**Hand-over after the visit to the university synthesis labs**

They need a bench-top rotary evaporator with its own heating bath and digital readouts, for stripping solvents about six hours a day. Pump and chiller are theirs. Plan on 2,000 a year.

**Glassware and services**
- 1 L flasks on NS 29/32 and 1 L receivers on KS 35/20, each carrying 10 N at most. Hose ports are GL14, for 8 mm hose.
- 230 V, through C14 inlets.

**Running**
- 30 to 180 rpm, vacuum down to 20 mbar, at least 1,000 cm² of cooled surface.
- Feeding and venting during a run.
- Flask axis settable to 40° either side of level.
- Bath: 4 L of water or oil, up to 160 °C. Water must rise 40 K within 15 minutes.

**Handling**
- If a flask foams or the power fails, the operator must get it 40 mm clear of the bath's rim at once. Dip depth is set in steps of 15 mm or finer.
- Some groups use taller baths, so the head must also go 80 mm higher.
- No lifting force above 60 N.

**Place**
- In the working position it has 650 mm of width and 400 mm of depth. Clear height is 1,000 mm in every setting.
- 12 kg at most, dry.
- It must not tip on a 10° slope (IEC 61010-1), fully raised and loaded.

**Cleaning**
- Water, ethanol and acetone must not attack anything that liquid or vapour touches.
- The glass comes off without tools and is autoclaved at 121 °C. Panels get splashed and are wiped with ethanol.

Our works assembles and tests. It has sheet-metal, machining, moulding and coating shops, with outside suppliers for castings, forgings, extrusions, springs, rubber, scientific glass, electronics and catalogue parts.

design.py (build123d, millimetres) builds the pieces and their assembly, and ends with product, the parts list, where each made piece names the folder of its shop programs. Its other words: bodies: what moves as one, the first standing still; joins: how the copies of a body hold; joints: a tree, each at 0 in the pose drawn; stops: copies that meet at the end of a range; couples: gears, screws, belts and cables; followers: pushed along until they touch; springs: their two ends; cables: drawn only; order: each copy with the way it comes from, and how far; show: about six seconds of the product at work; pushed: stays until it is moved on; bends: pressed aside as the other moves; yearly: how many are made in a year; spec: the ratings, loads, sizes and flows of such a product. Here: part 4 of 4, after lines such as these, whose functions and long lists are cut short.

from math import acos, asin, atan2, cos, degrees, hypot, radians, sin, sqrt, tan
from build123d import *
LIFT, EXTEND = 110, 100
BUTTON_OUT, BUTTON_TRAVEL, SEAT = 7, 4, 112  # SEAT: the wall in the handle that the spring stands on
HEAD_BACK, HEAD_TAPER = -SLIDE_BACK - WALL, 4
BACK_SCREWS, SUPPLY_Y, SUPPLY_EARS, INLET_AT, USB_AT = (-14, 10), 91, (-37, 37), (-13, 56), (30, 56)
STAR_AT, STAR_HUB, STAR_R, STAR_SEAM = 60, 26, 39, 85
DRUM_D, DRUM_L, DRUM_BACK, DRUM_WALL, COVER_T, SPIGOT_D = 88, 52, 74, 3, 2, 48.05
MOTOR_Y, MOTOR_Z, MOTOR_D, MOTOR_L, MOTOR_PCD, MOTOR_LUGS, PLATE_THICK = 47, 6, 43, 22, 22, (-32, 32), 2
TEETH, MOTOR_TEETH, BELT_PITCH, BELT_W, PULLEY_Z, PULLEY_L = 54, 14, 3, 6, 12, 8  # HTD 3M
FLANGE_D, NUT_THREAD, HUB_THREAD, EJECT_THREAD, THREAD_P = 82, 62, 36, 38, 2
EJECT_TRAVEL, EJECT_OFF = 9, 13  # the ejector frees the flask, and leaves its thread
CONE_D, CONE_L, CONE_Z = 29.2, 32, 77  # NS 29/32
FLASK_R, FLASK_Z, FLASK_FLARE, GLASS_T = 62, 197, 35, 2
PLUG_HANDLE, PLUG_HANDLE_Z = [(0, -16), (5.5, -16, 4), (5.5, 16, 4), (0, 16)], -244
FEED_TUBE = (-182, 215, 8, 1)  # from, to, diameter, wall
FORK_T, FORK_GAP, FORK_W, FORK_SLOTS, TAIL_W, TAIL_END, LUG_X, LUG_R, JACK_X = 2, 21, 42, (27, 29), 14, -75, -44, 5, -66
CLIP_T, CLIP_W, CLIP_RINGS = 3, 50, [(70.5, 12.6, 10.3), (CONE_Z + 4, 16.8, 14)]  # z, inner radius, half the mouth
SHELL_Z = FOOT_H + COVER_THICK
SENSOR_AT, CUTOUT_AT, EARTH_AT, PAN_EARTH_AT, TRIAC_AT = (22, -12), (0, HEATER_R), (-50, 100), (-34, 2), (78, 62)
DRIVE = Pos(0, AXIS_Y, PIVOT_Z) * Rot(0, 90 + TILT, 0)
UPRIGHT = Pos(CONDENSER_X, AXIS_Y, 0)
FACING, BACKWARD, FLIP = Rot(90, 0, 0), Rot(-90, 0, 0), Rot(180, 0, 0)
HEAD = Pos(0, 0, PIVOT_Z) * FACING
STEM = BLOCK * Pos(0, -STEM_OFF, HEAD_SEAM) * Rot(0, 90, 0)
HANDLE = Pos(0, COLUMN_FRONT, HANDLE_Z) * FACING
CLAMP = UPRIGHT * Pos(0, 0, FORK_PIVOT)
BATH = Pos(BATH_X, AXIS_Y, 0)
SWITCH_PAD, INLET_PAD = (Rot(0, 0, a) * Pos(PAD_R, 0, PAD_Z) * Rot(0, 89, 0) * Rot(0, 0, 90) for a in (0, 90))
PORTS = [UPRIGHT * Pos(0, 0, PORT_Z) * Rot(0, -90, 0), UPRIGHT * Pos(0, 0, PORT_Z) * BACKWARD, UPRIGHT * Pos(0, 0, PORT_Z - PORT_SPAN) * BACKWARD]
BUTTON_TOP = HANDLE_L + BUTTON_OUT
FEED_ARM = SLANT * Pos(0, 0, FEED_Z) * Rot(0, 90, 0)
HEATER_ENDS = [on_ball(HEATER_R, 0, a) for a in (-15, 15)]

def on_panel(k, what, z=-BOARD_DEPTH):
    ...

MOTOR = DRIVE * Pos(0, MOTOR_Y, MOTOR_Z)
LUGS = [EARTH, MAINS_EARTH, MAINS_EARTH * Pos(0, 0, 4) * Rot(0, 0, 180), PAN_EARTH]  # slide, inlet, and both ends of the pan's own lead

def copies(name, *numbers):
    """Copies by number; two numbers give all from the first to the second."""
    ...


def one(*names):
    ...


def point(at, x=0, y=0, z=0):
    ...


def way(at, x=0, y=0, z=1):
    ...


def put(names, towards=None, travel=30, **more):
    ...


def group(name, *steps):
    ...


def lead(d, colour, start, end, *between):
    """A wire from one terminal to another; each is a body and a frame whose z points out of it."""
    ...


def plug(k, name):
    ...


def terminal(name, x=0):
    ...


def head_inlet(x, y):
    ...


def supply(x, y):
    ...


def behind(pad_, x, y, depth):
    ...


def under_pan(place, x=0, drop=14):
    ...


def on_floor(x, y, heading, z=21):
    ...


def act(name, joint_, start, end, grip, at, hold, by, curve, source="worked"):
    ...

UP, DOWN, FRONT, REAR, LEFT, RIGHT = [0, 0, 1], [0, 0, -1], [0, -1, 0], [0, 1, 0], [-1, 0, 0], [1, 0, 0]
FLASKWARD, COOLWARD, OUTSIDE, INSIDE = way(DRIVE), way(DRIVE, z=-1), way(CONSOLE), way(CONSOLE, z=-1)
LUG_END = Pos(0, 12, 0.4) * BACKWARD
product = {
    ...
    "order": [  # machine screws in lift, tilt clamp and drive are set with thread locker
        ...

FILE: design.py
        group("clamp", put("Lower fork"), put("Clamp nut", UP), put(one("Jack screw", "Clamp spring"), UP), put("Upper fork", UP), put(copies("Spring spacer", 1, 2), RIGHT, 70), put("Clamp rivet", FRONT)),
        group("evaporator", put("Base"), put(copies("Foot", 1, 5), DOWN), put(copies("Foot screw", 1, 5), DOWN), put("@column", UP), put(copies("Post screw", 1, 4), DOWN, 40),
              put("@slide", UP, 200), put("@cap", UP, 220), put("Rod nut-2", DOWN), put(copies("Top cap screw", 1, 4), UP), put("Ballast", DOWN), put(copies("Foot screw", 10, 11), DOWN),
              put("Slide lock screw", REAR), put("@head", FRONT, 60), put(copies("Block screw", 1, 3), REAR), put("Earth lug", UP), put("Button screw-3", UP), put("Stem washer", path=[way(STEM, z=2), [0, 30, 0]]), put("@tilt knob", way(STEM), 70),
              put("@back", REAR, 70), put(copies("Shell screw", 1, 4) + copies("Button screw", 1, 2), REAR, 70),
              *[put(name, FLASKWARD, 70) for name in ("Collet", "Lock ring", "Ejector")], put("Vapour tube", FLASKWARD, 180),
              put("Seal O-ring", COOLWARD, 70), put("@seal", COOLWARD, 70), put("@condenser", COOLWARD, 70), put("@rod", UP, 40), put("Set screw", LEFT, 15), put("Rod washer", DOWN), put("Rod nut", DOWN),
              put("Strap", in_place="wound"), put("Buckle", UP), put("Receiver", DOWN), put("@clamp", LEFT, 50), put("@plug", COOLWARD, 460), put("Flask", FLASKWARD, 150), put("Clip", FRONT, 40)),
        put("@bath"), put("@evaporator", UP, 250),
    ],
    "cables": [  # mains leads have insulated ends, and those in the bath are of silicone
        lead(2, "brown", head_inlet(-14, 5), supply(-26, -10)), lead(2, "blue", head_inlet(-2, 5), supply(-19, -10)),
        lead(2, "green", head_inlet(8, -4), ("head", LUGS[0] * LUG_END)),
        lead(1.5, "red", supply(19, -10), plug(0, "supply")), lead(1.5, "black", supply(26, -10), plug(0, "supply")),
        lead(3, "grey", ("head", HEAD * Pos(*USB_AT, HEAD_BACK + 22)), plug(0, "usb")),
        lead(4, "black", plug(0, "motor"), ("drive", MOTOR * Pos(0, MOTOR_D / 2, -MOTOR_Z) * BACKWARD), ("head", HEAD * Pos(0, 44, 12) * FACING), ("head", HEAD * Pos(0, 24, -2.5) * FACING),
             ("drive", HEAD * Pos(0, 0, 2.5)), ("drive", HEAD * Pos(0, 0, 20))),
        lead(2.5, "brown", behind(INLET_PAD, -7, 0, 24), behind(SWITCH_PAD, -4, 0, 17)),
        lead(2.5, "brown", behind(SWITCH_PAD, 4, 0, 17), terminal("mains", 3.8), on_floor(85, 28, 150), on_floor(40, 42, 180), on_floor(-40, 40, 200), on_floor(-65, 14, 225, 27)),
        lead(2.5, "blue", behind(INLET_PAD, 7, 0, 24), terminal("mains", -3.8), on_floor(-30, 85, 240), on_floor(-66, 24, 235, 27)),
        lead(2.5, "green", behind(INLET_PAD, 0, 4, 24), ("stand", LUGS[1] * LUG_END)), lead(2.5, "green", ("stand", LUGS[2] * LUG_END), ("stand", LUGS[3] * LUG_END), on_floor(-54, 30, 270, 25)),
        *[lead(2.5, colour, terminal("triac", x), ("stand", BATH * Pos(*TRIAC_AT, SHELL_Z) * Pos(pin, -12.8, 2.5) * FACING), on_floor(-64, -15 - x, 0, 27), on_floor(20, pin - 24, 0, 17), on_floor(75 - pin, 15, 85, 16))
          for colour, x, pin in (("grey", 7.5, -2.5), ("brown", -7.5, 0), ("white", 0, 2.5))],  # heater to A1, live to A2, gate
        lead(2.5, "brown", terminal("heater", -3.8), under_pan(CUTOUT_AT, -3), on_floor(-66, 38, 45, 27), on_floor(-16, 64, 10)),
        lead(2.5, "brown", under_pan(CUTOUT_AT, 3), under_pan(HEATER_ENDS[1]), on_floor(14, 63, -20), on_floor(57, 26, -45)),
        lead(2.5, "blue", under_pan(HEATER_ENDS[0]), terminal("heater", 3.8), on_floor(52, -10, 150), on_floor(-25, 10, 175), on_floor(-64, 18, 160, 27)),
        *[lead(1.2, "white", under_pan(SENSOR_AT, x, 11.5), plug(1, "sensor"), on_floor(x + 22, -28, 270, 24), on_floor(x + 16, -100, 270, 28)) for x in (-1, 1)],
        *[lead(1.5, colour, plug(1, "power"), terminal("panel", x), on_floor(x - 10, -108, 160, 28), on_floor(x - 95, -62, 125, 28), on_floor(-115, -26 - x, 90, 28))
          for colour, x in (("red", -2.5), ("yellow", 0), ("black", 2.5))],
    ],
    "spec": {
        "volts": 230, "watts": 1245, "ip": 20, "rpm": 200, "grams": 11000, "hot": {"Heater-1": 220}, "range_c": [5, 180],
        "mates": [["Vapour tube-1", "NS 29/32 cone"], ["Flask-1", "NS 29/32 socket"], ["Condenser dome-1", "GL14 neck"], ["Screw cap-1", "GL14 cap"]],
        "wetted": one("Flask", "Vapour tube", "Seal", "Condenser foot", "Condenser dome", "Centre tube", "Coil", "Receiver", "Stopcock plug", "Feed tube", "Drip ring", "Barb", "Port O-ring"),
        "meets": ["water", "ethanol", "acetone", "autoclave"],
        "work": [{"drive": "motor", "by": "motor", "out": "spin", "travel": round(360 * MOTOR_TEETH / TEETH), "newtons": 185, "rated": 80}],
        "loads": [{"on": "Flask-1", "newtons": 10, "way": DOWN}, {"on": "Receiver-1", "newtons": 10, "way": DOWN}, {"on": "Pan-1", "newtons": 50, "way": DOWN}, {"joint": "lift", "newtons": 50}],
        "flows": [
            {"of": "vapour", "bar": 1, "in": point(DRIVE, 20, 0, FLASK_Z), "out": point(PORTS[0], z=90), "bore": 4},  # the bar acts from outside: vacuum
            {"of": "water", "bar": 1, "in": point(PORTS[2], z=90), "out": point(PORTS[1], z=90), "bore": 4},
            {"of": "solvent", "in": point(UPRIGHT * FEED_ARM, z=35), "out": point(DRIVE, z=FEED_TUBE[1] - 3), "open": {"stopcock": 90}, "shut": {"stopcock": 0}, "bore": 2.5},
        ],
        "acts": [
            act("press lift button", "button", 0, BUTTON_TRAVEL, "Button", point(HANDLE, z=BUTTON_TOP), "Handle", ["Button spring-1"], [[0, 17], [BUTTON_TRAVEL, 27]]),
            act("raise the lift", "lift", 0, LIFT, "Handle", point(HANDLE, z=70), "Base", ["Gas spring-1", ["Bottom guide-1", "Post-1"], ["Top guide-1", "Sleeve-1"]], [[0, 8], [2, 4], [LIFT, 16]]),  # with coolant and a half-full flask
            act("lift", "extend", 0, EXTEND, "Drum", point(DRIVE, DRUM_D / 2, 10, 0), "Base", [["Slide shoe-1", "Sleeve-1"], ["Slide-1", "Top cap-1"]], [[0, 48], [2, 44], [EXTEND, 48]]),
            act("loosen tilt knob", "tilt knob", 0, 180, "Star knob", point(STEM, z=STAR_AT + 24), "Drum", [["Stem-1", "Stem washer-1"]], [[0, 2500], [90, 60], [180, 30]], "maker's video, worked"),
            act("tilt the head", "tilt", 0, 15, "Drum", point(DRIVE, -DRUM_D / 2, 0, 0), "Base", [["Journal-1", "Pivot block-1"]], [[0, 34], [1, 30], [15, 24]]),
            act("knob detent", "set speed", 0, -36, "Knob", point(on_panel(0, "knob", 8)[0]), "Head front", ["detent of the bought encoder"], [[0, 3], [-5, 12], [-18, 3], [-23, 12], [-36, 3]]),
            act("vent at the stopcock", "stopcock", 0, 90, "Stopcock plug", point(DRIVE, z=PLUG_HANDLE_Z), "Condenser foot", [["Stopcock plug-1", "Condenser foot-1"], "grease"], [[0, 120], [5, 70], [90, 70]]),
            act("pull the clip off", "clip", 0, 40, "Clip", point(DRIVE, -CLIP_W / 2, 5, CONE_Z), "Flask", [["Clip-1", "Vapour tube-1"], ["Clip-1", "Flask-1"]], [[0, 2], [5, 9], [12, 0], [40, 0]]),
            act("eject the flask", "eject", 0, 360 * EJECT_TRAVEL / THREAD_P, "Ejector", point(DRIVE, z=62), "Lock ring", [["Ejector-1", "Flask-1"], "grease"], [[0, 20], [1260, 20], [1280, 300], [1320, 30], [1620, 30]]),
            act("ground joint", "flask", 0, CONE_L + 4, "Flask", point(DRIVE, z=CONE_Z + 20), "Lock ring", [["Flask-1", "Vapour tube-1"], "grease"], [[0, 20], [0.5, 3], [CONE_L + 4, 1]]),
            act("unlock the vapour tube", "tube lock", 0, 60, "Lock ring", point(DRIVE, z=35), "Spindle lock", [["Lock ring-1", "Collet-1"]], [[0, 1500], [15, 100], [60, 30]]),
            act("spring clamp", "pinch", 0, 6, "Upper fork", point(CLAMP, TAIL_END + 4, 0, FORK_GAP / 2 + FORK_T), "Lower fork", ["Clamp spring-1"], [[0, 22], [6, 26]]),
        ],
    },
    "show": [{"light": True, "seconds": 0.5}, {"move": {"button": BUTTON_TRAVEL}, "seconds": 0.3}, {"move": {"lift": LIFT}, "seconds": 1.2}, {"move": {"lift": 0}, "seconds": 1.2},
             {"move": {"button": 0}, "seconds": 0.3}, {"move": {"set speed": -120, "set heat": -120}, "seconds": 0.6}, {"move": {"motor": 2880}, "seconds": 2.5, "steady": True}],
}
